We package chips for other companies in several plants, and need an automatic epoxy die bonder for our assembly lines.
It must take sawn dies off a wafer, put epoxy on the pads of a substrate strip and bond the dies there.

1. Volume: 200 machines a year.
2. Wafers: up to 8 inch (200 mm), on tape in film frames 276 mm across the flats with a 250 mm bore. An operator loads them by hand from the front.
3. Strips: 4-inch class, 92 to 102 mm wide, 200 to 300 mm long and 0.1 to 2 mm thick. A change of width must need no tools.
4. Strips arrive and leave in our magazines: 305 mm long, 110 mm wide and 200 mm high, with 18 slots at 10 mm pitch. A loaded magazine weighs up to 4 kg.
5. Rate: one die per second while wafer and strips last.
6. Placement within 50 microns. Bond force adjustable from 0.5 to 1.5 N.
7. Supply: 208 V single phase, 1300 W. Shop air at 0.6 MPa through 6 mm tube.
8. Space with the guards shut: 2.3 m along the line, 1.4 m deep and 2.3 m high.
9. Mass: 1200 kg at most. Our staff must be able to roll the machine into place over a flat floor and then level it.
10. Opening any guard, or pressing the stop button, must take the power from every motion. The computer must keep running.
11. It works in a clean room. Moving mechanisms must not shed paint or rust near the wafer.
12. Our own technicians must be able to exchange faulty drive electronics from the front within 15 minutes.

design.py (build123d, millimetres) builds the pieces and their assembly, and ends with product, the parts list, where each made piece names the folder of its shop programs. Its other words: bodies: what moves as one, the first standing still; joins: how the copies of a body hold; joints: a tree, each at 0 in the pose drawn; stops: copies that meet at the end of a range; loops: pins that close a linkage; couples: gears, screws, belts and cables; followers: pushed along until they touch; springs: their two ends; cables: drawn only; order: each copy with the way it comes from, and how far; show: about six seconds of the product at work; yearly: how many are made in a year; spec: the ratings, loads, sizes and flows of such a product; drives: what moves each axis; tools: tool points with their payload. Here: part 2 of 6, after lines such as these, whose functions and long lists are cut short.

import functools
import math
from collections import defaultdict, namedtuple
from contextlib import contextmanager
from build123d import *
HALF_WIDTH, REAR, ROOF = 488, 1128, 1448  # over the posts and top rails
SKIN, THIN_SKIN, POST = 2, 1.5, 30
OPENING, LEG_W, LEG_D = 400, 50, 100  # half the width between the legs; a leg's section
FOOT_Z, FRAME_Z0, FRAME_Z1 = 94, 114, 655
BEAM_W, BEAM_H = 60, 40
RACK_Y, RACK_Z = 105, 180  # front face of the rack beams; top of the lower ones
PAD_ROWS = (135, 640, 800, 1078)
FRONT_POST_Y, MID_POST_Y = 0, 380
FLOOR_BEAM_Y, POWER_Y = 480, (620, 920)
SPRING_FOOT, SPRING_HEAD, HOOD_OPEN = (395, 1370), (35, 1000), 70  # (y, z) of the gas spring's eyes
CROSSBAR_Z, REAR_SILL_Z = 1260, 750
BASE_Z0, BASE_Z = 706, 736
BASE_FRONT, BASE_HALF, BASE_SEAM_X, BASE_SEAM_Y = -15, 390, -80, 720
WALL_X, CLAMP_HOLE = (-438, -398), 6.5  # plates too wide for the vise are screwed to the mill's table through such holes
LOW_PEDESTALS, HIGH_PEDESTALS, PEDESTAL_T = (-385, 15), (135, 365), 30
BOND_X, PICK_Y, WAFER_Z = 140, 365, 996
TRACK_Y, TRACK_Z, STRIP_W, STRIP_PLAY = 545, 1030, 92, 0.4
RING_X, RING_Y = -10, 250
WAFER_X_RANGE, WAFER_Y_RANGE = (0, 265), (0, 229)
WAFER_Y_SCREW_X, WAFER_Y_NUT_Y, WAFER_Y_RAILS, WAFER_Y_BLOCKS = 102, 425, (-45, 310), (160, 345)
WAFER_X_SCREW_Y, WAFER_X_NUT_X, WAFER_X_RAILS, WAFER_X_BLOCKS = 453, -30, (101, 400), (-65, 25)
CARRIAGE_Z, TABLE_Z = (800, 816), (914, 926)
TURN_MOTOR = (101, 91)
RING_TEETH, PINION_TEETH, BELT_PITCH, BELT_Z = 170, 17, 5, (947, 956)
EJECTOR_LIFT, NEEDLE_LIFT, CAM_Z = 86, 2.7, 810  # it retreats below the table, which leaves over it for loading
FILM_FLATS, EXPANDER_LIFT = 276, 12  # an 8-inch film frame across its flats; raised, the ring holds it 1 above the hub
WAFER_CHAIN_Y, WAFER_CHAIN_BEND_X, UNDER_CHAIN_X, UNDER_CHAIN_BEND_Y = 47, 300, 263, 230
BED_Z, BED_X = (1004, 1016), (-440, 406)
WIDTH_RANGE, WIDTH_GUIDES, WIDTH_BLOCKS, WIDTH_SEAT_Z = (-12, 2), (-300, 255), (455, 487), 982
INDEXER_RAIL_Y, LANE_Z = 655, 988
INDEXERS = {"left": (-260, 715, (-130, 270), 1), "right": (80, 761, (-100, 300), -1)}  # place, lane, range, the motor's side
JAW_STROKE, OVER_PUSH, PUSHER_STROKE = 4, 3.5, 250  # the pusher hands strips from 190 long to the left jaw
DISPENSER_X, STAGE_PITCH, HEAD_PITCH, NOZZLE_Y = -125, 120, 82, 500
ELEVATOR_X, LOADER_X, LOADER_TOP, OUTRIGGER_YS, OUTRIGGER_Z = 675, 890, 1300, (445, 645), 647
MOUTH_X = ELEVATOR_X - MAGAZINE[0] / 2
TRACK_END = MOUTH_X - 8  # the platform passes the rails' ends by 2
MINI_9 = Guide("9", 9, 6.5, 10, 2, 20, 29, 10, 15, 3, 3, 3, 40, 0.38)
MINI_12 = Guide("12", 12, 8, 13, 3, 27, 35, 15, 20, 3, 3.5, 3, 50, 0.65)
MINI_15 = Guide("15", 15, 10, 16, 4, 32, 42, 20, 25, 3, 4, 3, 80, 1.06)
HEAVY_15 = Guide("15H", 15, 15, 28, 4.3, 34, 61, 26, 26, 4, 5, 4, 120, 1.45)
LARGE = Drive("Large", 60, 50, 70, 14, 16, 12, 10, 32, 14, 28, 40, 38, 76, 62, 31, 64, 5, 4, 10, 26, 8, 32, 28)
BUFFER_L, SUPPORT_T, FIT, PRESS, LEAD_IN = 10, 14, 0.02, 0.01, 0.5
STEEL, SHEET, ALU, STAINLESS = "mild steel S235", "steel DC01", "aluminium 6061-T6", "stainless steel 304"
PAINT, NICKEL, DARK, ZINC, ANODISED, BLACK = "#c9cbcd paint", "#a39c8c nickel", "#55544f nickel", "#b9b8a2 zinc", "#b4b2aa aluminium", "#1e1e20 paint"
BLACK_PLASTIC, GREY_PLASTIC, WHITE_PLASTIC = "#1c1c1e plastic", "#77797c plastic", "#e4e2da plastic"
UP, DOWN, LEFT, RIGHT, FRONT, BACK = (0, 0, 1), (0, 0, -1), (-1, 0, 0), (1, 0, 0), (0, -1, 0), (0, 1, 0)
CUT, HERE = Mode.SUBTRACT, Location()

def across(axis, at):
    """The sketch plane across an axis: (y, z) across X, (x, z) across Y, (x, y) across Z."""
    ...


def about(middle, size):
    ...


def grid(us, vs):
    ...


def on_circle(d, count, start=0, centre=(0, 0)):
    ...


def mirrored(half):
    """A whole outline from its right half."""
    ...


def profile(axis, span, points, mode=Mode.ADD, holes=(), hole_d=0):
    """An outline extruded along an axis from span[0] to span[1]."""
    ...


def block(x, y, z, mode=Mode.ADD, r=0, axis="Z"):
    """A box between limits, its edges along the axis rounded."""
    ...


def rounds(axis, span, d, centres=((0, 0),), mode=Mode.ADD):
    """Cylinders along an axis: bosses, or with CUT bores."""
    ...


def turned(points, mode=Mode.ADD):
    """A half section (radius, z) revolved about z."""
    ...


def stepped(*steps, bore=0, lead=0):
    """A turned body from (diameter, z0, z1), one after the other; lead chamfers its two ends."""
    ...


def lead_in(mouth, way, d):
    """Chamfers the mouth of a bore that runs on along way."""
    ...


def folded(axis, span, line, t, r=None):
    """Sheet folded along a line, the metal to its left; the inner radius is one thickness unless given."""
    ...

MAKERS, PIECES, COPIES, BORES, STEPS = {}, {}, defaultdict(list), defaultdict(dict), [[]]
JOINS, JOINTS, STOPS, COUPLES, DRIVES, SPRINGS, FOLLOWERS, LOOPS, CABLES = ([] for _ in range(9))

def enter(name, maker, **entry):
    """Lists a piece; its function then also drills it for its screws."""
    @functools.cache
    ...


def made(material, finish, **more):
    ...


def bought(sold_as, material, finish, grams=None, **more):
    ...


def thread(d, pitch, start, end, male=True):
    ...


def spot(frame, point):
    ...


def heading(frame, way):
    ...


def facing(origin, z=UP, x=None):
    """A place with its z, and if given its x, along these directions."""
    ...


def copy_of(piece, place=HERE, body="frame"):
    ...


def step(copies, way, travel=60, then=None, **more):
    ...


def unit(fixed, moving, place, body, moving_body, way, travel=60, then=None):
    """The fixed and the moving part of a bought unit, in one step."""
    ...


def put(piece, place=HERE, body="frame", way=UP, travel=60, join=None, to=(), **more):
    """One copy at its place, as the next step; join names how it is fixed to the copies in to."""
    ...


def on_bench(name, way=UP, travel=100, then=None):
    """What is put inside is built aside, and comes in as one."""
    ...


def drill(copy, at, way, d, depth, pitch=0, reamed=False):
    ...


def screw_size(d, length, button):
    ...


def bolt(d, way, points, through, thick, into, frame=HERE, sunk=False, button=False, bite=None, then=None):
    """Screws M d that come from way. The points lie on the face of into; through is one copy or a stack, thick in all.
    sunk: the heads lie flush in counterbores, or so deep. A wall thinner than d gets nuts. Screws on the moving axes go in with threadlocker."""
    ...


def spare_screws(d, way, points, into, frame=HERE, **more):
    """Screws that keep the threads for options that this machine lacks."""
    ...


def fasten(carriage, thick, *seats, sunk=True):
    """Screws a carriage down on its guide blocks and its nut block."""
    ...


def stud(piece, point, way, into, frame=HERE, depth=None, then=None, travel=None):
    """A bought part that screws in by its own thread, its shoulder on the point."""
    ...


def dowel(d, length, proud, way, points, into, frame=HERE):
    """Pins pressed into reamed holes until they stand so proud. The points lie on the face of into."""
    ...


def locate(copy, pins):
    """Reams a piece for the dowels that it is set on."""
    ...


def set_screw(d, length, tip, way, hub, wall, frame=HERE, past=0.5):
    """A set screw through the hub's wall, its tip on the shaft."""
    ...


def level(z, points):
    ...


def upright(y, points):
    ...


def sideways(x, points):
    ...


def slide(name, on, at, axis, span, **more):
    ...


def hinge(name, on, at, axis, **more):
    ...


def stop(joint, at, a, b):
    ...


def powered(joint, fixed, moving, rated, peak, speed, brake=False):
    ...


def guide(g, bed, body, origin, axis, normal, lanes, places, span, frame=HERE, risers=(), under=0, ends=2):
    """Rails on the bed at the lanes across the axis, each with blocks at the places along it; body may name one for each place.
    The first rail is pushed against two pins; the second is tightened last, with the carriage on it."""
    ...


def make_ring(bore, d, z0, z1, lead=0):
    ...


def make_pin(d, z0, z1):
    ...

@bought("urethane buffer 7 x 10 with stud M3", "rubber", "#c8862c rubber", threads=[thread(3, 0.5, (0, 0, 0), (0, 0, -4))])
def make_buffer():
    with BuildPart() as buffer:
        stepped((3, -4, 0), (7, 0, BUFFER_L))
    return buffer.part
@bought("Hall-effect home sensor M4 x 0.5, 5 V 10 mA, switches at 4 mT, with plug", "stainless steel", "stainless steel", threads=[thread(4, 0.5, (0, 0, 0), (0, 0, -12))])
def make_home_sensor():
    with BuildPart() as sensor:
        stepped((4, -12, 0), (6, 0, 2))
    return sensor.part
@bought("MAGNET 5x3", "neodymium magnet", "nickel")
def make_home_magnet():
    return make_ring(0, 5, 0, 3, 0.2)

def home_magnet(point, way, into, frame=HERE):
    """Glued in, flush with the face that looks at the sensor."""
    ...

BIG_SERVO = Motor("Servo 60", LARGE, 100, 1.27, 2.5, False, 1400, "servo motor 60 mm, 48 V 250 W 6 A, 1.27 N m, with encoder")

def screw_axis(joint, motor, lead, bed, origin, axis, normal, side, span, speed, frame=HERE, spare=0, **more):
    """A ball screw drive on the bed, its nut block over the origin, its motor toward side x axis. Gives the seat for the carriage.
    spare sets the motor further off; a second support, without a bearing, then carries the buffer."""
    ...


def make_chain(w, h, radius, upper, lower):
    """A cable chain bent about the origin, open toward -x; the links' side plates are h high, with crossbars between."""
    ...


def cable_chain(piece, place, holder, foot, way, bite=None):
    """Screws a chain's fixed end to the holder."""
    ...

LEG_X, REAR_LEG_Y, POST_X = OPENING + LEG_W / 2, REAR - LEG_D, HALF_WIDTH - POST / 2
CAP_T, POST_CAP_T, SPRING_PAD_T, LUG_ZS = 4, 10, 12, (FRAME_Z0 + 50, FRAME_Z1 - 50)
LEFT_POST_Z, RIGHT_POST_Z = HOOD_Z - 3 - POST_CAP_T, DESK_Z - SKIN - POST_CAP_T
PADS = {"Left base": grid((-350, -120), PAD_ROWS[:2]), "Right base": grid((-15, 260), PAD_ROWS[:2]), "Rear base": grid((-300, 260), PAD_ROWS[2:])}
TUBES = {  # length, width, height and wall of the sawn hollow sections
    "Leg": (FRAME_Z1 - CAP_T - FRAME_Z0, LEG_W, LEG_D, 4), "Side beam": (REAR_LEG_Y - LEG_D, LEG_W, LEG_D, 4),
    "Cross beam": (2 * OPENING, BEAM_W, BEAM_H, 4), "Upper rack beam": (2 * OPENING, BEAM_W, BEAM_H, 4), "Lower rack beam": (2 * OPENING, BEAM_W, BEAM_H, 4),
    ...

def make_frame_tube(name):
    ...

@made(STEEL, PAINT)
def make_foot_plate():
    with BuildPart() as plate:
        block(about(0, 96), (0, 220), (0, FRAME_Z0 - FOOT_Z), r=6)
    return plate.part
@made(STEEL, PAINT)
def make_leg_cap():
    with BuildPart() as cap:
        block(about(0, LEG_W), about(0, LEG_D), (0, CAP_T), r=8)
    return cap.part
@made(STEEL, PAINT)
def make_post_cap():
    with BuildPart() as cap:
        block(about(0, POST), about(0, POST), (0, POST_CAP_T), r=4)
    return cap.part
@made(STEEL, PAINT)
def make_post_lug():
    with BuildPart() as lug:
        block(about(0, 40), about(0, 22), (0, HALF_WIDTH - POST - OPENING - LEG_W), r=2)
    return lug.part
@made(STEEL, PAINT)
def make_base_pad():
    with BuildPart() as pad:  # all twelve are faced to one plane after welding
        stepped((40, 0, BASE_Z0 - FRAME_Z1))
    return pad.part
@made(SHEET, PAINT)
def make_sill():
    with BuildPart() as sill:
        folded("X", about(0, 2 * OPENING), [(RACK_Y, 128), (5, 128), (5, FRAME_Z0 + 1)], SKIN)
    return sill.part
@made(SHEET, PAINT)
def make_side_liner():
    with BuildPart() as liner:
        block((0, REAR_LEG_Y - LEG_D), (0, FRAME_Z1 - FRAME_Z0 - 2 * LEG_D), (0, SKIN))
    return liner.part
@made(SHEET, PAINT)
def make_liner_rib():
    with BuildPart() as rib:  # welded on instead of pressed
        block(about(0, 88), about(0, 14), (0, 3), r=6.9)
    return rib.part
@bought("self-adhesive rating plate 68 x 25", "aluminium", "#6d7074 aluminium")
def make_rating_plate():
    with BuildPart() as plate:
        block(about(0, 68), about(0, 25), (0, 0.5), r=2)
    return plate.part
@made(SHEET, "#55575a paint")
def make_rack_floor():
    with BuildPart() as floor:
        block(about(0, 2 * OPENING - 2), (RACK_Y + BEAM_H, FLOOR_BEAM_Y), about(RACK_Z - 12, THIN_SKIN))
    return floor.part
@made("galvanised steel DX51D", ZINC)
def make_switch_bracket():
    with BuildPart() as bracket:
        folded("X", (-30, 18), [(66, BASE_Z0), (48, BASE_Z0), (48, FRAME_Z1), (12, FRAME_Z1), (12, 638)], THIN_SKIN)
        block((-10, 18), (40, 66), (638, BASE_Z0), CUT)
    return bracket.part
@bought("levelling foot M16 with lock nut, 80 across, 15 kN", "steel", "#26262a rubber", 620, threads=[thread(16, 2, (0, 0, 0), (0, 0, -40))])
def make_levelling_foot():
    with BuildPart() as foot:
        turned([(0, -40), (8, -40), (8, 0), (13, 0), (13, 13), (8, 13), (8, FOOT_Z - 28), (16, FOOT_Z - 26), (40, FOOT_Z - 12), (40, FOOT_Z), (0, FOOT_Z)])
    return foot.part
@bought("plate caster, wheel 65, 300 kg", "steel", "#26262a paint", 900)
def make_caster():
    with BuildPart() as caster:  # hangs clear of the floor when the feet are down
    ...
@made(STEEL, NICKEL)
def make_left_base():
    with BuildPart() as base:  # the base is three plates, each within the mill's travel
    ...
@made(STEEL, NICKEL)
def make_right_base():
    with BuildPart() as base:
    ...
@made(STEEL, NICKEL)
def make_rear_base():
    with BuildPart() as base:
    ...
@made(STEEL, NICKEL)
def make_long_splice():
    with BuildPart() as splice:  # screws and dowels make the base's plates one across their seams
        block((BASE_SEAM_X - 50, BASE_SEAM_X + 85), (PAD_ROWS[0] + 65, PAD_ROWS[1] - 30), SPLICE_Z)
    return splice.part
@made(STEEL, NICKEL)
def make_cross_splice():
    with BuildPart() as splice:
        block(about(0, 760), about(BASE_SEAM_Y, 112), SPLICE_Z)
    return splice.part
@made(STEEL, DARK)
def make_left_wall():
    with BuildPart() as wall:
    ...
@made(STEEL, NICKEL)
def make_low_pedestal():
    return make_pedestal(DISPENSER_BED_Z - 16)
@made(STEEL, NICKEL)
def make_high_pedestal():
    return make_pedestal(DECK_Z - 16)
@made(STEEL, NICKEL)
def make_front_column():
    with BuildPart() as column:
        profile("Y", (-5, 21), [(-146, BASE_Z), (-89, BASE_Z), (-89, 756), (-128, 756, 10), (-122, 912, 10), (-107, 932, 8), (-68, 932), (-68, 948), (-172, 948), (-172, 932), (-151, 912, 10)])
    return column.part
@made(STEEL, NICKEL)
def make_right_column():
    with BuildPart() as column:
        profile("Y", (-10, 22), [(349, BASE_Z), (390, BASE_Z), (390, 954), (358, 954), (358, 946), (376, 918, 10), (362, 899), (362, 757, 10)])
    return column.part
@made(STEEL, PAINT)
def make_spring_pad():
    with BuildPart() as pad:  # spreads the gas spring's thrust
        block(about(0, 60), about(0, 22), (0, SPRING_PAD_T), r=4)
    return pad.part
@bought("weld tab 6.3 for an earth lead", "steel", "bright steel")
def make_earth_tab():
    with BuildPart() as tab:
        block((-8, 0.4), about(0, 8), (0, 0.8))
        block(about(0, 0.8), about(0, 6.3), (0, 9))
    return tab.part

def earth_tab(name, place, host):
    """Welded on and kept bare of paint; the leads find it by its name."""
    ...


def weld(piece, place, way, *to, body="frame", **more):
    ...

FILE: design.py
def fit_frame():
    for name in TUBES:
        enter(name, functools.partial(make_frame_tube, name), folder=name.lower().replace(" ", "_"), material=STEEL, finish=PAINT)
    f = defaultdict(list)
    for side in (-1, 1):
        x, out = side * LEG_X, (side, 0, 0)
        with on_bench(f"side frame {side}", out):
            lower = weld("Side beam", facing((x, LEG_D, FRAME_Z0 + LEG_D / 2), BACK, RIGHT), UP)
            liner = weld("Side liner", facing((side * (OPENING + 10) - SKIN / 2, LEG_D, FRAME_Z0 + LEG_D), RIGHT, BACK), UP, lower)
            for z in (262, 395):
                weld("Liner rib", facing((side * (OPENING + 10 - SKIN / 2), 130, z), (-side, 0, 0), UP), (-side, 0, 0), liner)
            upper = weld("Side beam", facing((x, LEG_D, FRAME_Z1 - LEG_D / 2), BACK, RIGHT), UP, liner)
            for y, way in ((0, FRONT), (REAR, BACK)):
                f["legs"].append(leg := weld("Leg", Pos(x, y - way[1] * LEG_D / 2, FRAME_Z0), way, lower, upper))
                leg_cap = weld("Leg cap", Pos(x, y - way[1] * LEG_D / 2, FRAME_Z1 - CAP_T), UP, leg)
                f["plates"].append(weld("Foot plate", facing((side * (OPENING + 2), y, FOOT_Z), UP, (-way[1], 0, 0)), DOWN, leg, lower))
            for y, hosts in ((FRONT_POST_Y, f["legs"][-2:-1] * 2), (MID_POST_Y, [lower, upper]), (REAR - POST - 4, f["legs"][-1:] * 2)):
                f["lugs"].append([weld("Post lug", facing((side * (OPENING + LEG_W), y + POST / 2, z), out, UP), out, host) for z, host in zip(LUG_ZS, hosts)])
            post = weld("Right post" if side > 0 else "Left post", Pos(side * POST_X, FRONT_POST_Y + POST / 2, FRAME_Z0), out, *f["lugs"][-3])
            f["front posts"].append(post)
            earth_tab("right door" if side > 0 else "left door", facing((side * (HALF_WIDTH - POST), FRONT_POST_Y + POST / 2, 860), (-side, 0, 0), UP), post)
            f["caps"].append(weld("Post cap", Pos(side * POST_X, FRONT_POST_Y + POST / 2, RIGHT_POST_Z if side > 0 else LEFT_POST_Z), UP, post))
            f["outriggers"].append([weld("Outrigger", facing((side * (OPENING + LEG_W), y, OUTRIGGER_Z - BEAM_H / 2), out, BACK), out, upper) for y in OUTRIGGER_YS])
        f["lower"].append(lower)
        f["upper"].append(upper)
    for name, y in (("Lower rack beam", RACK_Y), ("Cross beam", FLOOR_BEAM_Y), ("Power beam", POWER_Y[0]), ("Power beam", POWER_Y[1] - BEAM_H)):
        f["floor beams"].append(weld(name, facing((-OPENING, y + BEAM_H / 2, RACK_Z - BEAM_W / 2), RIGHT, UP), UP, *f["lower"], travel=600))
    for name, y in (("mains", POWER_Y[1]), ("supplies", POWER_Y[0] + BEAM_H)):
        earth_tab(name, facing((380, y - BEAM_H / 2, RACK_Z), UP, RIGHT), f["floor beams"][-1 - (y < POWER_Y[1])])
    earth_tab("upper frame", facing((LEG_X, REAR - POST / 2, FRAME_Z1), UP, RIGHT), leg_cap)
    earth_tab("lower rear panel", facing((OPENING, REAR - LEG_D / 2, 330), LEFT, UP), f["legs"][3])
    drill(f["legs"][0], (5 - LEG_X, 0, 601), BACK, 8, 5)
    put("Rating plate", facing((-OPENING, 56, 548), RIGHT, BACK), way=RIGHT, join="glue", to=f["legs"][:1])
    weld("Rack floor", HERE, UP, *f["floor beams"][:2], travel=600)
    f["sill"] = weld("Sill", HERE, FRONT, f["floor beams"][0], *f["legs"][::2], travel=120)
    f["catch bracket"] = weld("Catch bracket", HERE, UP, f["sill"])  # spot welded
    for y in PAD_ROWS:
        beam = weld("Upper rack beam" if y == PAD_ROWS[0] else "Cross beam", facing((-OPENING, y, FRAME_Z1 - BEAM_H / 2), RIGHT, BACK), UP, *(f["legs"][1::2] if y > REAR_LEG_Y else f["upper"]))
        f["beams"].append(beam)
        f.update({p: weld("Base pad", Pos(*p, FRAME_Z1), UP, beam) for points in PADS.values() for p in points if p[1] == y})
    for k, plate in enumerate(f["plates"]):
        middle = spot(plate.place, (0, 175, 0))
        drill(f["lower"][k // 2], (math.copysign(LEG_X, middle.X), middle.Y, FRAME_Z0), UP, 18, 4.5)  # the stud's spare length, for levelling
        stud("Levelling foot", (math.copysign(LEG_X, middle.X), middle.Y, FOOT_Z), DOWN, plate, depth=FRAME_Z0 - FOOT_Z)
        caster = put("Caster", plate.place * Pos(0, 65), way=DOWN)
        bolt(8, DOWN, level(0, grid(about(0, 62), about(65, 62))), caster, 5, plate, plate.place)
    return f


def seat_base(f, name):
    for point in PADS[name]:
        bolt(10, UP, level(BASE_Z0, [point]), f[name], BASE_Z - BASE_Z0, f[point], sunk=True)


def splice_dowels(points, splice):
    return dowel(8, 24, 12, UP, level(BASE_Z0, points), splice)


def splice_screws(points, plate, splice):
    bolt(10, UP, level(BASE_Z0, points), plate, BASE_Z - BASE_Z0, splice, sunk=True, bite=16)


def fit_bases(f):
    left, right, front = BASE_SEAM_X - 30, BASE_SEAM_X + 68, BASE_SEAM_Y - 30
    with on_bench("front base"):
        with on_bench("left base"):
            f["Left base"], f["wall"] = put("Left base"), put("Left wall")
            bolt(8, DOWN, level(BASE_Z, grid([sum(WALL_X) / 2], (100, 350, 610))), f["Left base"], BASE_Z - BASE_Z0, f["wall"], sunk=True)
            f["front column"] = put("Front column")
            bolt(6, DOWN, level(BASE_Z, grid((-138, -123), [8])), f["Left base"], BASE_Z - BASE_Z0, f["front column"], sunk=True)
        with on_bench("long splice", DOWN, 30):
            long = put("Long splice")
            pins = [splice_dowels(grid([x], (295, 515)), long) for x in (left, right)]
        splice_screws(grid([left], (240, 350, 460, 570)), f["Left base"], long)
        with on_bench("right base"):
            f["Right base"], f["right column"] = put("Right base"), put("Right column")
            bolt(8, DOWN, level(BASE_Z, grid((359, 380), [6])), f["Right base"], BASE_Z - BASE_Z0, f["right column"], sunk=True)
            bolt(4, DOWN, level(BASE_Z0, [(-20, 59)]), put("Switch bracket", way=DOWN), THIN_SKIN, f["Right base"], button=True)
        splice_screws(grid([right], (240, 350, 460, 570)), f["Right base"], long)
        with on_bench("cross splice", DOWN, 30):
            cross = f["cross splice"] = put("Cross splice")
            pins += [splice_dowels([(x, front)], cross) for x in about(0, 580)]
            f["rear dowels"] = splice_dowels(grid(about(0, 580), [BASE_SEAM_Y + 30]), cross)
        for name, xs, own in (("Left base", (-350, -230, -110), pins[::2]), ("Right base", (-50, 200, 340), pins[1::2])):
            splice_screws(grid(xs, [front]), f[name], cross)
            for row in own:
                locate(f[name], row)
    spare_screws(6, UP, level(BASE_Z, [(344, 12), (338, 40)]), f["Right base"])
    spare_screws(5, UP, level(756, grid((-113, -101), [8])), f["front column"], bite=12)
    seat_base(f, "Left base")
    seat_base(f, "Right base")


def fit_rear_base(f):
    with on_bench("rear base"):
        f["Rear base"] = put("Rear base")
        for name, xs in (("Low pedestal", LOW_PEDESTALS), ("High pedestal", HIGH_PEDESTALS)):
            for x in xs:
                f["pedestals"].append(put(name, Pos(x, 0)))
                bolt(10, DOWN, level(BASE_Z, grid([x], (840, 990))), f["Rear base"], BASE_Z - BASE_Z0, f["pedestals"][-1], sunk=True)
    locate(f["Rear base"], f["rear dowels"])
    splice_screws(grid((-340, -230, -110, -30, 75, 200, 325), [BASE_SEAM_Y + 30]), f["Rear base"], f["cross splice"])
    seat_base(f, "Rear base")


def fit_upper_frame(f):
    """A weldment of its own, lowered over the finished mechanisms and screwed to the lugs."""
    with on_bench("upper frame", UP, 1400):
        for side in (-1, 1):
            f["posts"] += [put(name, Pos(side * POST_X, y + POST / 2, FRAME_Z0), way=DOWN) for name, y in (("Mid post", MID_POST_Y), ("Rear post", REAR - POST))]
            f["top rails"].append(weld("Top rail", facing((side * POST_X, MID_POST_Y, ROOF - POST / 2), BACK, RIGHT), UP, *f["posts"][-2:]))
            f["side rails"].append(weld("Side rail", facing((side * POST_X, MID_POST_Y + POST, LOADER_TOP + POST / 2), BACK, RIGHT), (side, 0, 0), *f["posts"][-2:]))  # holds the loader's cover
        for name, y, z, hosts in (("Hinge rail", MID_POST_Y, ROOF - POST, f["top rails"]), ("Rear rail", REAR - POST, ROOF - POST, f["top rails"]),
                                  ("Crossbar", REAR - POST, CROSSBAR_Z, f["posts"][1::2]), ("Rear rail", REAR - POST, REAR_SILL_Z, f["posts"][1::2])):
            f["rails"].append(weld(name, facing((POST - HALF_WIDTH, y + POST / 2, z + POST / 2), RIGHT, BACK), FRONT if y < TRACK_Y else BACK, *hosts))
        for x in (-120, 30, 180):
            weld("Sill tab", Pos(x, 0), FRONT, f["rails"][-1])
        f["boss"] = weld("Spring pad", facing((POST - HALF_WIDTH, *SPRING_FOOT), RIGHT, UP), RIGHT, f["posts"][0])
        earth_tab("hood", facing((-420, MID_POST_Y, ROOF - POST / 2), FRONT, RIGHT), f["rails"][0])
        earth_tab("rear panel", facing((POST - HALF_WIDTH, REAR - POST / 2, 820), RIGHT, UP), f["posts"][1])
        earth_tab("upper frame", facing((HALF_WIDTH - POST, REAR - POST / 2, 700), LEFT, UP), f["posts"][3])
    for post, lugs in zip(f["posts"], f["lugs"][1:3] + f["lugs"][4:]):
        for lug in lugs:
            bolt(6, UP, [(0, 0, HALF_WIDTH - POST - OPENING - LEG_W)], post, SKIN, lug, lug.place, bite=6)
            drill(post, spot(lug.place, (0, 0, HALF_WIDTH - OPENING - LEG_W)), heading(lug.place, DOWN), 12, SKIN + 1)  # the key's way


# ---------------------------------------------------------------- Ejector and wafer table

RISER_H = LARGE.top - HEAVY_15.top
CAP_SEAT_Z, EJECTOR_BODY_X, EJECTOR_BODY_Z = WAFER_Z - EJECTOR_LIFT - 56, (BOND_X - 14, BOND_X + 27), (CAM_Z - 56, CAM_Z + 16)
SUMP_Z, PORT_Z = CAM_Z - 18, CAM_Z - 14.5
EJECTOR_POST_X = EJECTOR_BODY_X[1] + MINI_12.top
BEARING_Z, HUB_Z, OCTAGON_Z, EXPANDER_Z = (TABLE_Z[1], 944), (944, 958), (958, 966), (987, 994)
CAM_D, ROD_FLAT, ROD_TOP, NEEDLE_DROP = 12, (2.3, 43), WAFER_Z - EJECTOR_LIFT - 6, 0.2  # from the axis, and its length; at rest the needle's point lies so far inside the cap
ROD_FOOT, BUSH_Z, CAP_THREAD = CAM_Z + CAM_D / 2 - NEEDLE_LIFT / 2, (14, 30), (-10, 7)  # the last two from the cap's seat
TO_EJECTOR = (BOND_X - RING_X, PICK_Y - RING_Y)
ROD_D, GROOVE, TEETH_Z = 6, (3, 2.2), (BELT_Z[0] - 0.5, HUB_Z[1])  # a tooth groove's width and depth
ROD_SEAT, NEEDLE_SOCKET = (ROD_D - 0.03, 45), 6.5  # its diameter, and where it begins; the depth of the hole in its top


@made(STEEL, NICKEL)
def make_ejector_post():
    with BuildPart() as post:
        x = EJECTOR_POST_X
        profile("Y", about(PICK_Y, 28), [(x, BASE_Z), (x + 50, BASE_Z), (x + 50, BASE_Z + 14), (x + 20, BASE_Z + 14), (x + 20, 885), (x, 885)])
    return post.part


@made(ALU, ANODISED)
def make_ejector_body():
    with BuildPart() as body:  # raised, only its neck stands in the ring; its inside is the vacuum's way
        block(EJECTOR_BODY_X, about(PICK_Y, 28), EJECTOR_BODY_Z)
        rounds("Z", (EJECTOR_BODY_Z[1], CAP_SEAT_Z), 22, [(BOND_X, PICK_Y)])
        rounds("X", (EJECTOR_BODY_X[0], BOND_X + 9), 22, [(PICK_Y, CAM_Z)], CUT)
        lead_in((EJECTOR_BODY_X[0], PICK_Y, CAM_Z), RIGHT, 22)
    return body.part


@made("stainless steel 303", "stainless steel")
def make_ejector_cap():
    with BuildPart() as cap:  # its fine thread sets it to the tape, 2 each way, and the nut locks it
        top, (low, high) = WAFER_Z - EJECTOR_LIFT - CAP_SEAT_Z, CAP_THREAD
        turned([(5.5, low), (7.4, low), (8, low + 0.6), (8, high), (7, high), (7, high + 3), (10, high + 3), (10, top - 1), (9, top), (0.6, top), (0.6, top - 2), (3.5, top - 2),
                (3.5, BUSH_Z[0]), (5.5, BUSH_Z[0])])
        rounds("Z", (top - 2, top), 0.8, on_circle(4.6, 6), CUT)  # vacuum holds the tape down round the die
    return cap.part


@bought("slotted round lock nut M16 x 1, 22 x 5", "stainless steel", "stainless steel", threads=[thread(16, 1, (0, 0, 5), (0, 0, 0), False)])
def make_cap_nut():
    with BuildPart() as nut:
        stepped((22, 0, 5), bore=16)
        with PolarLocations(11, 4):
            Box(2.4, 3, 12, mode=CUT)
    return nut.part


@bought("oiled sintered bronze bush 6 x 10 x 16", "sintered bronze", "bronze")
def make_needle_bush():
    return make_ring(ROD_D, 10 + 2 * PRESS, *BUSH_Z, 0.3)


@made("stainless steel 420", "ground steel")
def make_needle_rod():
    with BuildPart() as rod:  # hardened, its foot and its seat ground
        top = ROD_TOP - ROD_FOOT
        stepped((12, 0, 3), (8, 3, ROD_SEAT[1]), (*ROD_SEAT, top))  # foot, spring guide, and the seat that runs in the bush
        rounds("Z", (top - NEEDLE_SOCKET, top), 0.7, mode=CUT)
        block((ROD_FLAT[0], 7), about(0, 6), (top - ROD_FLAT[1], top + 6), CUT, r=2.99, axis="X")  # the vacuum passes along this flat
    return rod.part


@bought("carbide ejector needle 0.7 x 11", "tungsten carbide", "grey steel")
def make_needle():
    with BuildPart() as needle:
        turned([(0, -11), (0.34, -11), (0.34, -2), (0.03, 0), (0, 0)])
    return needle.part


@made("stainless spring steel 301", "stainless steel")
def make_needle_spring():
    return make_ring(8.6, 10, 0, CAP_SEAT_Z + BUSH_Z[0] - ROD_FOOT - 3)


@made("steel C45", "ground steel")
def make_ejector_cam():
    with BuildPart() as cam:  # an eccentric, hardened, ground and greased; drawn at the bottom of its throw
        rounds("X", about(0, 10), CAM_D, [(0, -NEEDLE_LIFT / 2)])
        rounds("X", about(0, 10), 5, mode=CUT)
    return cam.part


CAM_MOTOR = "servo motor 28 mm, 48 V 20 W 1 A, 0.06 N m, with encoder"


@bought(CAM_MOTOR, "aluminium", BLACK, 120)
def make_cam_motor():
    with BuildPart() as motor:
        block(about(0, 28), about(0, 28), (-4, 0), r=2)
        rounds("Z", (-40, -4), 26)
        rounds("Z", (0, 2), 22 - FIT)
        rounds("Z", (-15, 2), 5.1, mode=CUT)
    return motor.part


@bought(CAM_MOTOR, "steel", "ground steel")
def make_cam_motor_rotor():
    return make_pin(5, -14.5, 19)


def make_air_cylinder(stroke):
    """ISO 6432, bore 10: nose M12 x 1.25 from z = 0 down, the barrel above."""
    with BuildPart() as barrel:
        stepped((12, -12, 0), (17, 0, 14), (12.5, 14, stroke + 30), (17, stroke + 30, stroke + 44))
        rounds("Z", (-12, 14), 4.1, mode=CUT)
        rounds("Z", (14, stroke + 22), 10.1, mode=CUT)
    return barrel.part


def make_piston_rod(stroke, out):
    with BuildPart() as rod:
        stepped((4, -out - 8, stroke + 14), (10, stroke + 14, stroke + 22))
    return rod.part


def air_cylinder(name, joint, stroke, out, point, way, wall, speed, then=None, **more):
    """Screws a cylinder into the wall from way; its rod, drawn in, stands out behind the point. Gives the rod."""
    sold_as = f"air cylinder ISO 6432, bore 10, stroke {stroke}, with reed switches"
    enter(name, lambda: make_air_cylinder(stroke), bought=sold_as, material="stainless steel", finish="stainless steel", grams=90, threads=[thread(12, 1.25, (0, 0, 0), (0, 0, -12))])
    enter(name + " rod", lambda: make_piston_rod(stroke, out), bought=sold_as, material="stainless steel", finish="chrome", threads=[thread(4, 0.7, (0, 0, -out), (0, 0, -out - 8))])
    barrel, rod = copy_of(name, facing(point, way), wall.body), copy_of(name + " rod", facing(point, way), joint)
    step([barrel, rod], way, out + 12, then)
    drill(wall, point, -Vector(way), 12, 30, 1.25)
    slide(joint, wall.body, point, -Vector(way), (0, stroke), **more)
    stop(joint, 0, barrel, rod)
    stop(joint, stroke, barrel, rod)
    powered(joint, barrel, rod, 35, 39, speed)  # at 0.5 MPa
    return rod


def fit_ejector(f):
    base = f["Right base"]
    pins = dowel(4, 10, 5, UP, level(BASE_Z, grid((EJECTOR_POST_X + 10, EJECTOR_POST_X + 26), [PICK_Y])), base)
    with on_bench("ejector"):
        post = put("Ejector post")
        locate(post, pins)
        seats = guide(MINI_12, post, "ejector", (EJECTOR_POST_X, PICK_Y, EJECTOR_BODY_Z[0] + 20), UP, LEFT, [0], [0], (0, EJECTOR_LIFT))
        body = put("Ejector body", body="ejector", way=LEFT)
        fasten(body, EJECTOR_BODY_X[1] - EJECTOR_BODY_X[0], *seats, sunk=24)
        axle = facing((EJECTOR_BODY_X[0], PICK_Y, CAM_Z), RIGHT, BACK)
        with on_bench("cam motor", LEFT):
            motor, rotor = copy_of("Cam motor", axle, "ejector"), copy_of("Cam motor rotor", axle, "needle cam")
            step([motor, rotor], LEFT)
            cam = put("Ejector cam", Pos(BOND_X, PICK_Y, CAM_Z), "needle cam", RIGHT, 20)
            set_screw(3, 3, (BOND_X, PICK_Y - 2.5, CAM_Z), FRONT, cam, 3.6)  # on the side that the rod never meets
        bolt(2.5, LEFT, sideways(EJECTOR_BODY_X[0], on_circle(32.5, 2, 45, (PICK_Y, CAM_Z))), motor, 4, body)
        with on_bench("needle rod", UP, 40):
            rod = put("Needle rod", Pos(BOND_X, PICK_Y, ROD_FOOT), "needle")
            put("Needle", Pos(BOND_X, PICK_Y, WAFER_Z - EJECTOR_LIFT - NEEDLE_DROP), "needle", UP, 15)  # set with a gauge
            set_screw(2, 2.5, (BOND_X - 0.34, PICK_Y, ROD_TOP - 2.5), LEFT, rod, 2.66, past=0)
        spring, seat = put("Needle spring", Pos(BOND_X, PICK_Y, ROD_FOOT + 3), "ejector", travel=90), Pos(BOND_X, PICK_Y, CAP_SEAT_Z)
        with on_bench("ejector cap", UP, 80):
            cap = put("Ejector cap", seat, "ejector")
            drill(cap, spot(seat, (0, 0, BUSH_Z[0])), UP, 10, BUSH_Z[1] - BUSH_Z[0], reamed=True)
            put("Needle bush", seat, "ejector", DOWN, 45, "press", [cap])
            put("Cap nut", seat, "ejector", DOWN, 20)
        stud("Air fitting", (BOND_X, PICK_Y - 14, PORT_Z), FRONT, body, depth=8)
    PIECES["Ejector cap"]["threads"] = [thread(16, 1, (0, 0, CAP_THREAD[1]), (0, 0, CAP_THREAD[0]))]
    PIECES["Ejector body"]["threads"] = [thread(16, 1, (BOND_X, PICK_Y, CAP_SEAT_Z), (BOND_X, PICK_Y, CAP_SEAT_Z - 13), False)]
    drill(body, (BOND_X, PICK_Y, CAP_SEAT_Z), DOWN, 16, 13, 1)
    drill(body, (BOND_X, PICK_Y, CAP_SEAT_Z - 13), DOWN, 15, CAP_SEAT_Z - 13 - SUMP_Z)
    bolt(5, UP, level(BASE_Z, grid([EJECTOR_POST_X + 37], about(PICK_Y, 14))), post, 14, base)
    air_cylinder("Ejector cylinder", "ejector", EJECTOR_LIFT, EJECTOR_BODY_Z[0] - BASE_Z0, (BOND_X + 12, PICK_Y, BASE_Z0), DOWN, base, 150, [(0, 0, -120), (0, -500, 0)],
                 after={"wafer x": TO_EJECTOR[0], "wafer y": TO_EJECTOR[1]})  # it rises only under the open ring
    drill(body, (BOND_X + 12, PICK_Y, EJECTOR_BODY_Z[0]), UP, 4, 9, 0.7)
    hinge("needle cam", "ejector", axle.position, RIGHT, range=[0, 180])
    slide("needle", "ejector", (BOND_X, PICK_Y, ROD_FOOT), UP, (0, NEEDLE_LIFT))
    FOLLOWERS.append({"joint": "needle", "between": [rod.name, cam.name], "toward": -1})
    SPRINGS.append({"copy": spring.name, "from": ["ejector", [BOND_X, PICK_Y, CAP_SEAT_Z + BUSH_Z[0]]], "to": ["needle", [BOND_X, PICK_Y, ROD_FOOT + 3]]})
    powered("needle cam", motor, rotor, 0.06, 0.18, 3000)


@made(STEEL, NICKEL)
def make_rail_riser():
    with BuildPart() as riser:
        block(about(0, 30), (WAFER_Y_BLOCKS[0] - 35, WAFER_Y_BLOCKS[1] + WAFER_Y_RANGE[1] + 35), (0, RISER_H))
    return riser.part


@made(ALU, NICKEL)
def make_wafer_carriage():
    with BuildPart() as carriage:
        profile("Z", CARRIAGE_Z, [(-109, 31), (332, 31), (332, 415, 10), (360, 415), (360, 485), (-109, 485)])
        block((-109, 332), (31, 88), (CARRIAGE_Z[0] + 3, CARRIAGE_Z[1]), CUT)  # the chain's tray; beyond it the lower run, which can't bend downward, carries itself
        block(about(UNDER_CHAIN_X, 24), (66, 84), CARRIAGE_Z, CUT, r=6)  # cable way
        block((78, 240), (PICK_Y - WAFER_Y_RANGE[1] - 17, PICK_Y + 17), CARRIAGE_Z, CUT, r=10)  # the ejector stands in this opening
    return carriage.part


@made(ALU, NICKEL)
def make_table_bar():
    with BuildPart() as bar:
        x, z = (WAFER_X_BLOCKS[0] - 45, WAFER_X_BLOCKS[1] + 45), (CARRIAGE_Z[1] + HEAVY_15.top, TABLE_Z[0])
        block(x, about(0, 36), z)
        for middle in WAFER_X_BLOCKS:  # open over the blocks' screws
            block(about(middle, 46), about(0, 36), (z[0] + 12, z[1]), CUT)
    return bar.part


@made(ALU, NICKEL)
def make_wafer_table():
    with BuildPart() as table:
        x, y = about(RING_X, 320), (WAFER_X_RAILS[0] - 18, WAFER_X_RAILS[1] + 15)
        profile("Z", TABLE_Z, [(x[0] + 40, y[0]), (TURN_MOTOR[0] - 32, y[0], 8), (TURN_MOTOR[0] - 32, 60), (134, 60, 8), (134, 30), (190, 30), (190, 110), (x[1], 150, 8), (x[1], y[1] - 40), (x[1] - 40, y[1]),
                               (WAFER_X_NUT_X + 25, y[1], 8), (WAFER_X_NUT_X + 25, WAFER_X_SCREW_Y + 28), (WAFER_X_NUT_X - 25, WAFER_X_SCREW_Y + 28), (WAFER_X_NUT_X - 25, y[1], 8), (x[0] + 40, y[1]), (x[0] - 36, y[1] - 20), (x[0] - 36, y[1] - 72), (x[0], y[1] - 90), (x[0], y[0] + 40)])
        rounds("Z", TABLE_Z, 250, [(RING_X, RING_Y)], CUT)
        rounds("Z", TABLE_Z, 41, [TURN_MOTOR], CUT)  # the motor shifts 1 each way, to tension the belt
        rounds("Z", TABLE_Z, 6, grid(*(about(v, 47.14) for v in TURN_MOTOR)), CUT)
    return table.part


@made(ALU, NICKEL)
def make_nut_spacer():
    with BuildPart() as spacer:
        block(about(WAFER_X_NUT_X, 40), about(WAFER_X_SCREW_Y, 50), (CARRIAGE_Z[1] + LARGE.top, TABLE_Z[0]))
    return spacer.part


TABLE_BEARING = "sealed crossed roller bearing with mounting holes, 224 x 296 x 18"


@bought(TABLE_BEARING, "bearing steel", "ground steel", 1900)
def make_table_bearing():
    with BuildPart() as outer:
        turned([(131, BEARING_Z[0]), (148, BEARING_Z[0]), (148, BEARING_Z[1] - 1), (131, BEARING_Z[1] - 1), (131, 938), (134, 935), (131, 932)])
    return outer.part


@bought(TABLE_BEARING, "bearing steel", "ground steel", 1800)
def make_table_bearing_ring():
    with BuildPart() as inner:
        turned([(112, BEARING_Z[0] + 1), (130.95, BEARING_Z[0] + 1), (130.95, 932), (133.95, 935), (130.95, 938), (130.95, BEARING_Z[1]), (112, BEARING_Z[1])])
    return inner.part


def tip_d(teeth):
    return teeth * BELT_PITCH / math.pi - 1.14  # HTD 5M


def cut_teeth(teeth, span):
    with BuildSketch(across("Z", span[0])) as grooves:
        with PolarLocations(tip_d(teeth) / 2 + 1, teeth):
            SlotOverall(2 * GROOVE[1] + 2, GROOVE[0])
    extrude(grooves.sketch, span[1] - span[0], mode=CUT)


@made(ALU, ANODISED)
def make_wafer_hub():
    with BuildPart() as hub:  # the tape is stretched over its rounded lip; an 8-inch film frame has a bore of 250
        rim = tip_d(RING_TEETH) / 2
        turned([(112, HUB_Z[0]), (rim, HUB_Z[0]), (rim, HUB_Z[1]), (119, HUB_Z[1]), (119, WAFER_Z, 2), (112, WAFER_Z)])
        cut_teeth(RING_TEETH, TEETH_Z)
    return hub.part


OCTAGON_D, SLOT_X, SLOT_H, POST_AT, LIFTER_X, LIFTER_Z = 360, FILM_FLATS / 2 + 0.5, 2, (152, 52), 159, (972, 998)
CONTACT_ANGLE, CONTACT_R, CONTACT_Z = 225, 159, 948
RING_LATCH, RING_NOTCH = (123, 139), 148  # angle and radius; angle


@made(ALU, DARK)
def make_expander_plate():
    with BuildPart() as plate:
        profile("Z", OCTAGON_Z, on_circle(OCTAGON_D, 8, 22.5))
        rounds("Z", OCTAGON_Z, 238.1, mode=CUT)
    return plate.part


@made(ALU, "#8d9199 aluminium")
def make_expander_ring():
    with BuildPart() as ring:  # drawn right down: it holds the film frame 10 below the hub's lip
        turned([(121, EXPANDER_Z[0]), (152, EXPANDER_Z[0]), (152, EXPANDER_Z[1] - 1), (151, EXPANDER_Z[1]), (124, EXPANDER_Z[1]), (121, EXPANDER_Z[1] - 3)])
        rounds("Z", EXPANDER_Z, 38, grid(about(0, 2 * LIFTER_X), [0]), CUT)  # room for the lifters
        rounds("Z", EXPANDER_Z, 20, on_circle(304, 1, RING_NOTCH), CUT)
    return ring.part


@made(ALU, DARK)
def make_frame_rail():
    with BuildPart() as rail:  # the film frame slides along it, between its lip and the ring
        z, outer, end = (OCTAGON_Z[1], EXPANDER_Z[0]), POST_AT[0] + 14, POST_AT[1] + 12
        block((SLOT_X - 10, outer), about(0, 2 * end), (z[0], z[1] - SLOT_H))
        profile("Z", z, [(outer, -end), (outer, end), (SLOT_X + 3, end), (SLOT_X, end - 12), (SLOT_X, 12 - end), (SLOT_X + 3, -end)])
        block((SLOT_X + 2, outer + 10), about(0, 53), (LIFTER_Z[0], z[1]), CUT, r=8)
        rounds("Z", z, 10, [(LIFTER_X, 0)], CUT)
        for y in about(0, 2 * POST_AT[1]):
            rounds("Z", z, 12, [(POST_AT[0], y)], CUT)
            lead_in((POST_AT[0], y, z[1]), DOWN, 12)
    return rail.part


@bought("ground guide post 8 x 34 with stud M5", "hardened stainless steel", "ground steel", threads=[thread(5, 0.8, (0, 0, 0), (0, 0, -7))])
def make_expander_post():
    with BuildPart() as post:
        stepped((5, -7, 0), (8 - FIT, 0, 34), lead=LEAD_IN)
        profile("Z", (31, 34), on_circle(4.6, 6), CUT)
    return post.part


@bought("oiled sintered bronze bush 8 x 12 x 20", "sintered bronze", "bronze")
def make_post_bush():
    return make_ring(8.02, 12 + 2 * PRESS, 0, 20, 0.3)

LIFTER = f"captive three-phase stepper linear actuator, 36 across, stroke {EXPANDER_LIFT}, 0.5 A, 100 N, self-locking"


@bought(LIFTER, "steel", "grey steel", 85)
def make_ring_lifter():
    with BuildPart() as case:
        stepped((10 - FIT, OCTAGON_Z[1] + 1, LIFTER_Z[0]), (36, *LIFTER_Z), lead=LEAD_IN)
        block(about(0, 12), about(0, 50), (LIFTER_Z[0], LIFTER_Z[0] + 1.5), r=5)
        rounds("Z", (OCTAGON_Z[1], LIFTER_Z[0] + 6), 6.1, mode=CUT)
        rounds("Z", (LIFTER_Z[0] + 6, LIFTER_Z[0] + 9 + EXPANDER_LIFT), 9.1, mode=CUT)
    return case.part


@bought(LIFTER, "stainless steel", "ground steel")
def make_ring_lifter_rod():
    with BuildPart() as rod:
        collar = LIFTER_Z[0] + 6 + EXPANDER_LIFT
        stepped((6, OCTAGON_Z[1], collar), (9, collar, collar + 2.5))
    return rod.part


@made(ALU, NICKEL)
def make_contact_post():
    with BuildPart() as post:
        block(about(0, 16), about(0, 52), (TABLE_Z[1], CONTACT_Z))
    return post.part


@bought("block of three gold spring contacts, 2 A each", "PBT-GF30", BLACK_PLASTIC)
def make_spring_contacts():
    with BuildPart() as contacts:  # they feed the lifters while the ring stands at its loading angle
        block(about(0, 14), about(0, 8), (CONTACT_Z, CONTACT_Z + 6))
        block(about(0, 8), about(0, 24), (CONTACT_Z, CONTACT_Z + 2), r=2)
        rounds("Z", (CONTACT_Z + 6, OCTAGON_Z[0] - 1), 1.5, grid((-4, 0, 4), [0]))
    return contacts.part


@bought("target pad with three gold strips and leads, 2 A each", "FR4", "gold")
def make_contact_pad():
    with BuildPart() as pad:  # its ramps press the contacts down
        profile("X", about(0, 13), mirrored([(5, OCTAGON_Z[0] - 1), (9, OCTAGON_Z[0] - 0.2), (9, OCTAGON_Z[0])]))
    return pad.part


@made(STAINLESS, "stainless steel")
def make_ring_latch():
    with BuildPart() as latch:
        block(about(0, 14), about(0, 30), (EXPANDER_Z[1], EXPANDER_Z[1] + 2), r=6.9)
    return latch.part


@made(ALU, NICKEL)
def make_frame_guide():
    with BuildPart() as guide_block:
        profile("Y", (346, 392), [(-206, TABLE_Z[1]), (-164, TABLE_Z[1]), (-164, EXPANDER_Z[1]), (-188, EXPANDER_Z[1]), (-188, EXPANDER_Z[1] - 14), (-206, EXPANDER_Z[1] - 14)])
    return guide_block.part


@bought("ISO4032 M4", "stainless steel", "stainless steel")
def make_motor_nut():
    with BuildPart() as nut:
        profile("Z", (0, 3.2), on_circle(8.08, 6))
        rounds("Z", (0, 3.2), 4, mode=CUT)
    return nut.part


@bought("heavy washer DIN 7349, 4.3 x 12 x 1.6", "stainless steel", "stainless steel")
def make_motor_washer():
    return make_ring(4.3, 12, 0, 1.6)


TURN_STEPPER = "NEMA stepper motor 23, 56 x 60, three-phase 2.8 A, shaft 8, 1.2 N m"


@bought(TURN_STEPPER, "laminated steel", "#2c2426 paint", 560)
def make_turn_motor_stator():
    with BuildPart() as stator:
        profile("Z", (-50, -14), mirrored([(18, -28.2), (18, -18), (28.2, -18), (28.2, 18), (18, 18), (18, 28.2)]))
    return stator.part


@bought(TURN_STEPPER, "die-cast aluminium", "aluminium", 130)
def make_turn_motor():
    with BuildPart() as caps:
        block(about(0, 56.4), about(0, 56.4), (-5, 0), r=4)
        for z in ((-14, -5), (-60, -50)):
            profile("Z", z, mirrored([(18, -28.2), (18, -18), (28.2, -18), (28.2, 18), (18, 18), (18, 28.2)]))
        rounds("Z", (0, 1.6), 38.1 - FIT)
        rounds("Z", (-5, 0), 4.5, grid(about(0, 47.14), about(0, 47.14)), CUT)
        rounds("Z", (-12, 1.6), 8.1, mode=CUT)
    return caps.part


@bought(TURN_STEPPER, "steel", "ground steel")
def make_turn_motor_rotor():
    return make_pin(8, -11.5, 43)


@bought(f"timing pulley HTD 5M, {PINION_TEETH} teeth, bore 8, hub with set screw", "aluminium", "aluminium", 35)
def make_turn_pinion():
    with BuildPart() as pinion:
        stepped((20, 930, BELT_Z[0] - 2), (32, BELT_Z[0] - 2, BELT_Z[0] - 1), (tip_d(PINION_TEETH), BELT_Z[0] - 1, BELT_Z[1] + 1), bore=8)
        cut_teeth(PINION_TEETH, (BELT_Z[0] - 1, BELT_Z[1] + 1))
    return pinion.part


@bought("timing belt HTD 935-5M, 9 wide", "rubber", "black rubber", 35)
def make_turn_belt():
    with BuildPart() as belt:  # its back; the teeth lie in the pulleys' grooves
        apart = math.dist(TURN_MOTOR, (RING_X, RING_Y))
        for grow, mode in ((1.7, Mode.ADD), (0, CUT)):
            big, small = tip_d(RING_TEETH) / 2 + grow, tip_d(PINION_TEETH) / 2 + grow
            c = (big - small) / apart
            s = math.sqrt(1 - c * c)
            with BuildSketch(across("Z", BELT_Z[0])) as loop:
                with BuildLine():
                    ThreePointArc((big * c, big * s), (-big, 0), (big * c, -big * s))
                    Line((big * c, -big * s), (apart + small * c, -small * s))
                    ThreePointArc((apart + small * c, -small * s), (apart + small, 0), (apart + small * c, small * s))
                    Line((apart + small * c, small * s), (big * c, big * s))
                make_face()
            extrude(loop.sketch, BELT_Z[1] - BELT_Z[0], dir=UP, mode=mode)
    return belt.part


@made(STAINLESS, "#b9aaa2 stainless steel")
def make_pinch_guard():
    with BuildPart() as guard:
        profile("Y", (-SKIN, 0), [(-129, 859), (-35, 859), (-35, 835), (68, 835), (68, 908), (60, 908), (60, 924), (-25, 924), (-25, 908), (-129, 908)])
        block((-5, 60), (-SKIN, 0), (855, 859), CUT, r=1.5, axis="Y")
    return guard.part


@made(ALU, NICKEL)
def make_wafer_chain_block():
    with BuildPart() as bracket:
        block((145, 181), about(WAFER_CHAIN_Y, 28), (CARRIAGE_Z[0] + 103, TABLE_Z[0]))
    return bracket.part


@bought("cable chain 20 x 28, radius 40", "PA6", BLACK_PLASTIC)
def make_wafer_chain():
    return make_chain(28, 20, 40, 155, 72)  # at the stroke's end its bend stands at x = 483, behind the post and inside the panel


@bought("cable chain 14 x 26, radius 24", "PA6", BLACK_PLASTIC)
def make_under_chain():
    return make_chain(26, 14, 24, 140, 115)


@bought("steel tape scale, gold plated, 20 micron pitch, 330 long", "steel", "gold")
def make_wafer_scale():
    with BuildPart() as tape:  # it has no read head: the motor's encoder closes this loop
        block((-20, 310), (87.7, 88), (806, 813))
    return tape.part


def fit_expander(ring, contact, hub, bearing):
    """Raised, it takes a film frame from the front, up to two pins in the frame's notches; its two lifters then draw frame and tape down over the hub."""
    sides = [ring * Rot(0, 0, angle) for angle in (0, 180)]
    with on_bench("expander plate"):
        plate, rails = put("Expander plate", ring, "wafer turn"), []
        put("Contact pad", contact * Pos(0, 5), "wafer turn", DOWN, 10, "glue", [plate])
        drill(plate, spot(contact, (0, 19, OCTAGON_Z[1])), DOWN, 4.5, 8)  # its leads
        home_magnet((0, -13, OCTAGON_Z[0]), DOWN, plate, contact)
        spare_screws(3, UP, level(OCTAGON_Z[1], [on_circle(320, 1, angle)[0] for angle in (81, 89, 113, 121)]), plate, ring, button=True, bite=5)
        for k, side in enumerate(sides):
            posts = grid(POST_AT[:1], about(0, 2 * POST_AT[1]))
            for point in level(OCTAGON_Z[1], posts):
                stud("Expander post", point, UP, plate, side, 8)
            with on_bench(f"frame rail {k + 1}"):
                rails.append(put("Frame rail", side, "expander"))
                for point in posts:
                    put("Post bush", side * Pos(*point, OCTAGON_Z[1] + 0.5), "expander", UP, 25, "press", rails[-1:])
                case, rod = unit("Ring lifter", "Ring lifter rod", side * Pos(LIFTER_X, 0), "expander", "wafer turn", UP)
                bolt(2.5, UP, level(LIFTER_Z[0], grid([LIFTER_X], about(0, 43))), case, 1.5, rails[-1], side, bite=5)
            bolt(3, DOWN, [(LIFTER_X, 0, OCTAGON_Z[1])], plate, OCTAGON_Z[1] - OCTAGON_Z[0], rod, side, sunk=True)
    bolt(4, UP, level(BEARING_Z[1], on_circle(250, 8, 30)), [plate, hub], OCTAGON_Z[1] - BEARING_Z[1], bearing, ring, sunk=True)
    with on_bench("expander ring"):
        clamp = put("Expander ring", ring, "expander")
        dowel(3, 8, 3, DOWN, level(EXPANDER_Z[0], grid(about(0, 120), [FILM_FLATS / 2 - 3.5])), clamp, ring)
        latch = ring * Rot(0, 0, RING_LATCH[0]) * Pos(RING_LATCH[1], 0)
        bolt(4, UP, [(0, 0, EXPANDER_Z[1])], put("Ring latch", latch, "expander"), 2, clamp, latch, bite=6)
    for rail in rails:
        bolt(4, UP, level(EXPANDER_Z[0], grid([SLOT_X + 4.5], about(0, 62))), clamp, EXPANDER_Z[1] - EXPANDER_Z[0], rail, rail.place, sunk=True)
    slide("expander", "wafer turn", (RING_X, RING_Y, OCTAGON_Z[1]), UP, (0, EXPANDER_LIFT))
    stop("expander", 0, rails[0], plate)
    stop("expander", EXPANDER_LIFT, case, rod)
    powered("expander", rod, case, 100, 100, 6)  # of one lifter; the other runs in step on the same bridge


def fit_wafer_table(f):
    base, ring = f["Right base"], Pos(RING_X, RING_Y)
    pins = dowel(4, 10, 5, UP, level(BASE_Z, grid(WAFER_Y_RAILS[:1], (WAFER_Y_BLOCKS[0] - 25, WAFER_Y_BLOCKS[1] + WAFER_Y_RANGE[1] + 25))), base)
    risers = [put("Rail riser", Pos(x, 0, BASE_Z)) for x in WAFER_Y_RAILS]
    locate(risers[0], pins)
    seats = guide(HEAVY_15, base, "wafer y", (0, 0, BASE_Z + RISER_H), BACK, UP, [-x for x in WAFER_Y_RAILS], WAFER_Y_BLOCKS, WAFER_Y_RANGE, risers=risers, under=RISER_H)
    seats.append(screw_axis("wafer y", BIG_SERVO, 10, base, (WAFER_Y_SCREW_X, WAFER_Y_NUT_Y, BASE_Z), BACK, UP, -1, WAFER_Y_RANGE, 300, spare=190))
    fit_ejector(f)
    cable_chain("Under chain", facing((UNDER_CHAIN_X, UNDER_CHAIN_BEND_Y, BASE_Z + 31), UP, BACK), base, (-108, 0, -31), UP)
    carriage = f["wafer carriage"] = put("Wafer carriage", body="wafer y", travel=150)
    fasten(carriage, 16, *seats)
    seats = guide(HEAVY_15, carriage, "wafer x", (0, 0, CARRIAGE_Z[1]), RIGHT, UP, WAFER_X_RAILS, WAFER_X_BLOCKS, WAFER_X_RANGE)
    nut = screw_axis("wafer x", BIG_SERVO, 10, carriage, (WAFER_X_NUT_X, WAFER_X_SCREW_Y, CARRIAGE_Z[1]), RIGHT, UP, 1, WAFER_X_RANGE, 300)
    bars = [put("Table bar", Pos(0, y), "wafer x") for y in WAFER_X_RAILS]
    for bar, own in zip(bars, (seats[:2], seats[2:])):
        fasten(bar, 12, *own)
    spacer = put("Nut spacer", body="wafer x")
    put("Wafer scale", body="wafer y", way=FRONT, join="glue", to=[carriage], travel=30, then=(0, 0, 300))
    cable_chain("Wafer chain", Pos(WAFER_CHAIN_BEND_X, WAFER_CHAIN_Y, CARRIAGE_Z[0] + 53), carriage, (-65, 0, -50), UP, 3)
    axle, contact = Pos(*TURN_MOTOR, TABLE_Z[0]), ring * Rot(0, 0, CONTACT_ANGLE) * Pos(CONTACT_R, 0)
    with on_bench("wafer table"):
        table = put("Wafer table", body="wafer x")
        motor, rotor = copy_of("Turn motor", axle, "wafer x"), copy_of("Turn motor rotor", axle, "turn motor")
        step([motor, rotor, copy_of("Turn motor stator", axle, "wafer x")], DOWN)
        screw = screw_size(4, 25, False)
        for piece, z, way, travel in (("Motor washer", 12, UP, 10), (screw, 13.6, UP, 30), ("Motor nut", -8.2, DOWN, 8)):
            step([copy_of(piece, axle * Pos(*p, z), "wafer x") for p in grid(about(0, 47.14), about(0, 47.14))], way, travel)
        bolt(5, DOWN, level(TABLE_Z[1], grid([-192], (356, 382))), table, 12, put("Frame guide", body="wafer x"))
        bolt(4, DOWN, level(TABLE_Z[0], grid((153, 173), [WAFER_CHAIN_Y])), put("Wafer chain block", body="wafer x", way=DOWN), 11, table, sunk=True)
        post = put("Contact post", contact, "wafer x")
        bolt(4, DOWN, level(TABLE_Z[1], grid([0], about(0, 42))), table, 12, post, contact, sunk=True)
        bolt(2, UP, level(CONTACT_Z, grid([0], about(5, 18))), put("Spring contacts", contact * Pos(0, 5), "wafer x"), 2, post, contact)
        stud("Home sensor", (0, -13, CONTACT_Z), UP, post, contact, CONTACT_Z - TABLE_Z[1])
        drill(table, spot(contact, (0, -13, TABLE_Z[1])), DOWN, 5, 12)  # its lead
    fasten([table, spacer], TABLE_Z[1] - nut.points[0].Z, nut)
    for bar in bars:
        bolt(5, UP, level(TABLE_Z[0], grid((WAFER_X_BLOCKS[0] - 35, WAFER_X_BLOCKS[1] + 35), [bar.place.position.Y])), table, 12, bar, sunk=True)
    outer, inner = copy_of("Table bearing", ring, "wafer x"), copy_of("Table bearing ring", ring, "wafer turn")
    step([outer, inner], UP)
    bolt(4, UP, level(TABLE_Z[1], on_circle(284, 8, 22.5)), outer, 17, table, ring, sunk=True)
    pulley = put("Wafer hub", ring, "wafer turn")
    pinion = put("Turn pinion", Pos(*TURN_MOTOR), "turn motor")
    set_screw(4, 5, (TURN_MOTOR[0], TURN_MOTOR[1] - 4, 937), FRONT, pinion, 6)
    belt = put("Turn belt", facing((RING_X, RING_Y, 0), UP, (TURN_MOTOR[0] - RING_X, TURN_MOTOR[1] - RING_Y, 0)), "wafer x")
    fit_expander(ring, contact, pulley, inner)
    hinge("wafer turn", "wafer x", (RING_X, RING_Y, 935), UP, range=[-180, 180])
    hinge("turn motor", "wafer x", axle.position, UP)
    COUPLES.append({"follows": "turn motor", "drive": "wafer turn", "between": [pinion.name, pulley.name], "belt": belt.name})
    powered("wafer turn", motor, rotor, 5.5, 11, 90)
    guard = put("Pinch guard", Pos(0, WAFER_X_RAILS[0] - 18), "wafer x", FRONT, 20, then=(-60, 0, 0))
    bolt(3, FRONT, upright(WAFER_X_RAILS[0] - 18, grid((-100, -37), [900])), guard, SKIN, bars[0], button=True)
    bolt(3, FRONT, upright(WAFER_X_RAILS[0] - 18, grid((-16, 52), [919])), guard, SKIN, table, button=True)


# ---------------------------------------------------------------- Track, up-looking camera and indexers

EDGE_Y, FENCE_Y = about(TRACK_Y, STRIP_W + STRIP_PLAY)  # the two faces that guide the strip
FRONT_RAIL_Y, REAR_RAIL_Y, RAIL_Z = (474, 502), (572, 584), (BED_Z[1] + MINI_9.top, TRACK_Z + 4)
RAIL_SEAM_X, FLARE, FENCE_W, FENCE_POST_X, LIP_L = 310, 2, 12, 457, 100
JAW_Y, TIP_Y, JAW_SEAT_Y = (585, 590), (585, 588), 616  # the jaws' bite; the kicker's tips, which enter the magazine
KICKER_L = MOUTH_X + OVER_PUSH - INDEXERS["right"][0] - INDEXERS["right"][2][1]
SUPPORT_Y, SUPPORT_XS, ANVIL_XS = (508, 571), (-344, -252, 7, 267, 359), (DISPENSER_X, BOND_X)
UPLOOK_Y, UPLOOK_Z = 442, BED_Z[1] + 12
INDEXER_Z = (BED_Z[1] + MINI_15.top, BED_Z[1] + MINI_15.top + 8)


@made(STEEL, NICKEL)
def make_indexer_beam():
    with BuildPart() as beam:
        profile("X", (-428, 420), [(665, LANE_Z - 20), (790, LANE_Z - 20), (790, LANE_Z), (690, LANE_Z), (690, BED_Z[0]), (665, BED_Z[0])])
    return beam.part


@made(STEEL, NICKEL)
def make_track_bed():
    with BuildPart() as bed:
        profile("Z", BED_Z, [(WALL_X[1] + 2, 425), (BED_X[1], 425), (BED_X[1], 690), (BED_X[0], 690), (BED_X[0], 541), (WALL_X[1] + 2, 541, 8)])
        for x in (-240, -60):
            block(about(x, 30), (436, 450), BED_Z, CUT, r=6.9)
        rounds("Z", BED_Z, CLAMP_HOLE, grid((-340, -10, 340), (445, 630)), CUT)
    return bed.part


def guiding_rail(x0, x1):
    """A ledge and an edge for the strip; at the left end the ledge ramps up, and then the edge closes in."""
    y, ramp, flare = FRONT_RAIL_Y, x0 + 10, (x0 + 14, x0 + 29)
    profile("Y", y, [(x0, RAIL_Z[0]), (x1, RAIL_Z[0]), (x1, TRACK_Z), (ramp, TRACK_Z), (x0, TRACK_Z - FLARE)])
    profile("Z", RAIL_Z, [(x0, y[0]), (x1, y[0]), (x1, EDGE_Y), (flare[1], EDGE_Y), (flare[0], EDGE_Y - FLARE), (x0, EDGE_Y - FLARE)])


@made(STAINLESS, "stainless steel")
def make_front_rail():
    with BuildPart() as rail:
        y, ear = FRONT_RAIL_Y[0], WIDTH_BLOCKS[0] - 11
        guiding_rail(-TRACK_END, RAIL_SEAM_X)
        for x in WIDTH_GUIDES:  # over the front block of each guide
            profile("Z", RAIL_Z, [(x - 24, y + 1), (x - 24, y), (x - 13, y, 8), (x - 13, ear), (x + 13, ear), (x + 13, y, 8), (x + 24, y), (x + 24, y + 1)])
        for x in (-345, -245, -175, -105, -35, 35, 105, 175):
            block(about(x, 54), about(y + 11, 8), RAIL_Z, CUT, r=3.9)
    return rail.part


@made(STAINLESS, "stainless steel")
def make_exit_rail():
    with BuildPart() as rail:  # its tongue lies under the front rail, which is as long as the mill goes
        guiding_rail(RAIL_SEAM_X, TRACK_END)
        block((RAIL_SEAM_X - 36, RAIL_SEAM_X + 36), FRONT_RAIL_Y, (RAIL_Z[0] - 8, RAIL_Z[0]))
    return rail.part


@made(STAINLESS, "stainless steel")
def make_top_lip():
    with BuildPart() as lip:  # keeps a strip down where no jaw holds it
        folded("Y", (FRONT_RAIL_Y[0] + 2, FRONT_RAIL_Y[1]), [(0, RAIL_Z[1] + 5), (14, RAIL_Z[1]), (LIP_L, RAIL_Z[1])], THIN_SKIN)
    return lip.part


RAIL_BEVEL = 60  # of the sawn entry ends


@made(STAINLESS, "stainless steel")
def make_rear_track_rail():
    with BuildPart() as rail:  # the strip overhangs it, for the jaws
        ramp = (TRACK_Z - BED_Z[1]) * math.tan(math.radians(RAIL_BEVEL))
        profile("Y", REAR_RAIL_Y, [(-TRACK_END, BED_Z[1]), (TRACK_END, BED_Z[1]), (TRACK_END, TRACK_Z), (ramp - TRACK_END, TRACK_Z)])
    return rail.part


@made(STAINLESS, "stainless steel")
def make_fence():
    with BuildPart() as fence:  # the strip's rear datum; the jaws reach round it
        flare = FENCE_W * math.tan(math.radians(RAIL_BEVEL))
        profile("Z", RAIL_Z, [(flare - TRACK_END, FENCE_Y), (TRACK_END, FENCE_Y), (TRACK_END, FENCE_Y + FENCE_W), (-TRACK_END, FENCE_Y + FENCE_W)])
    return fence.part
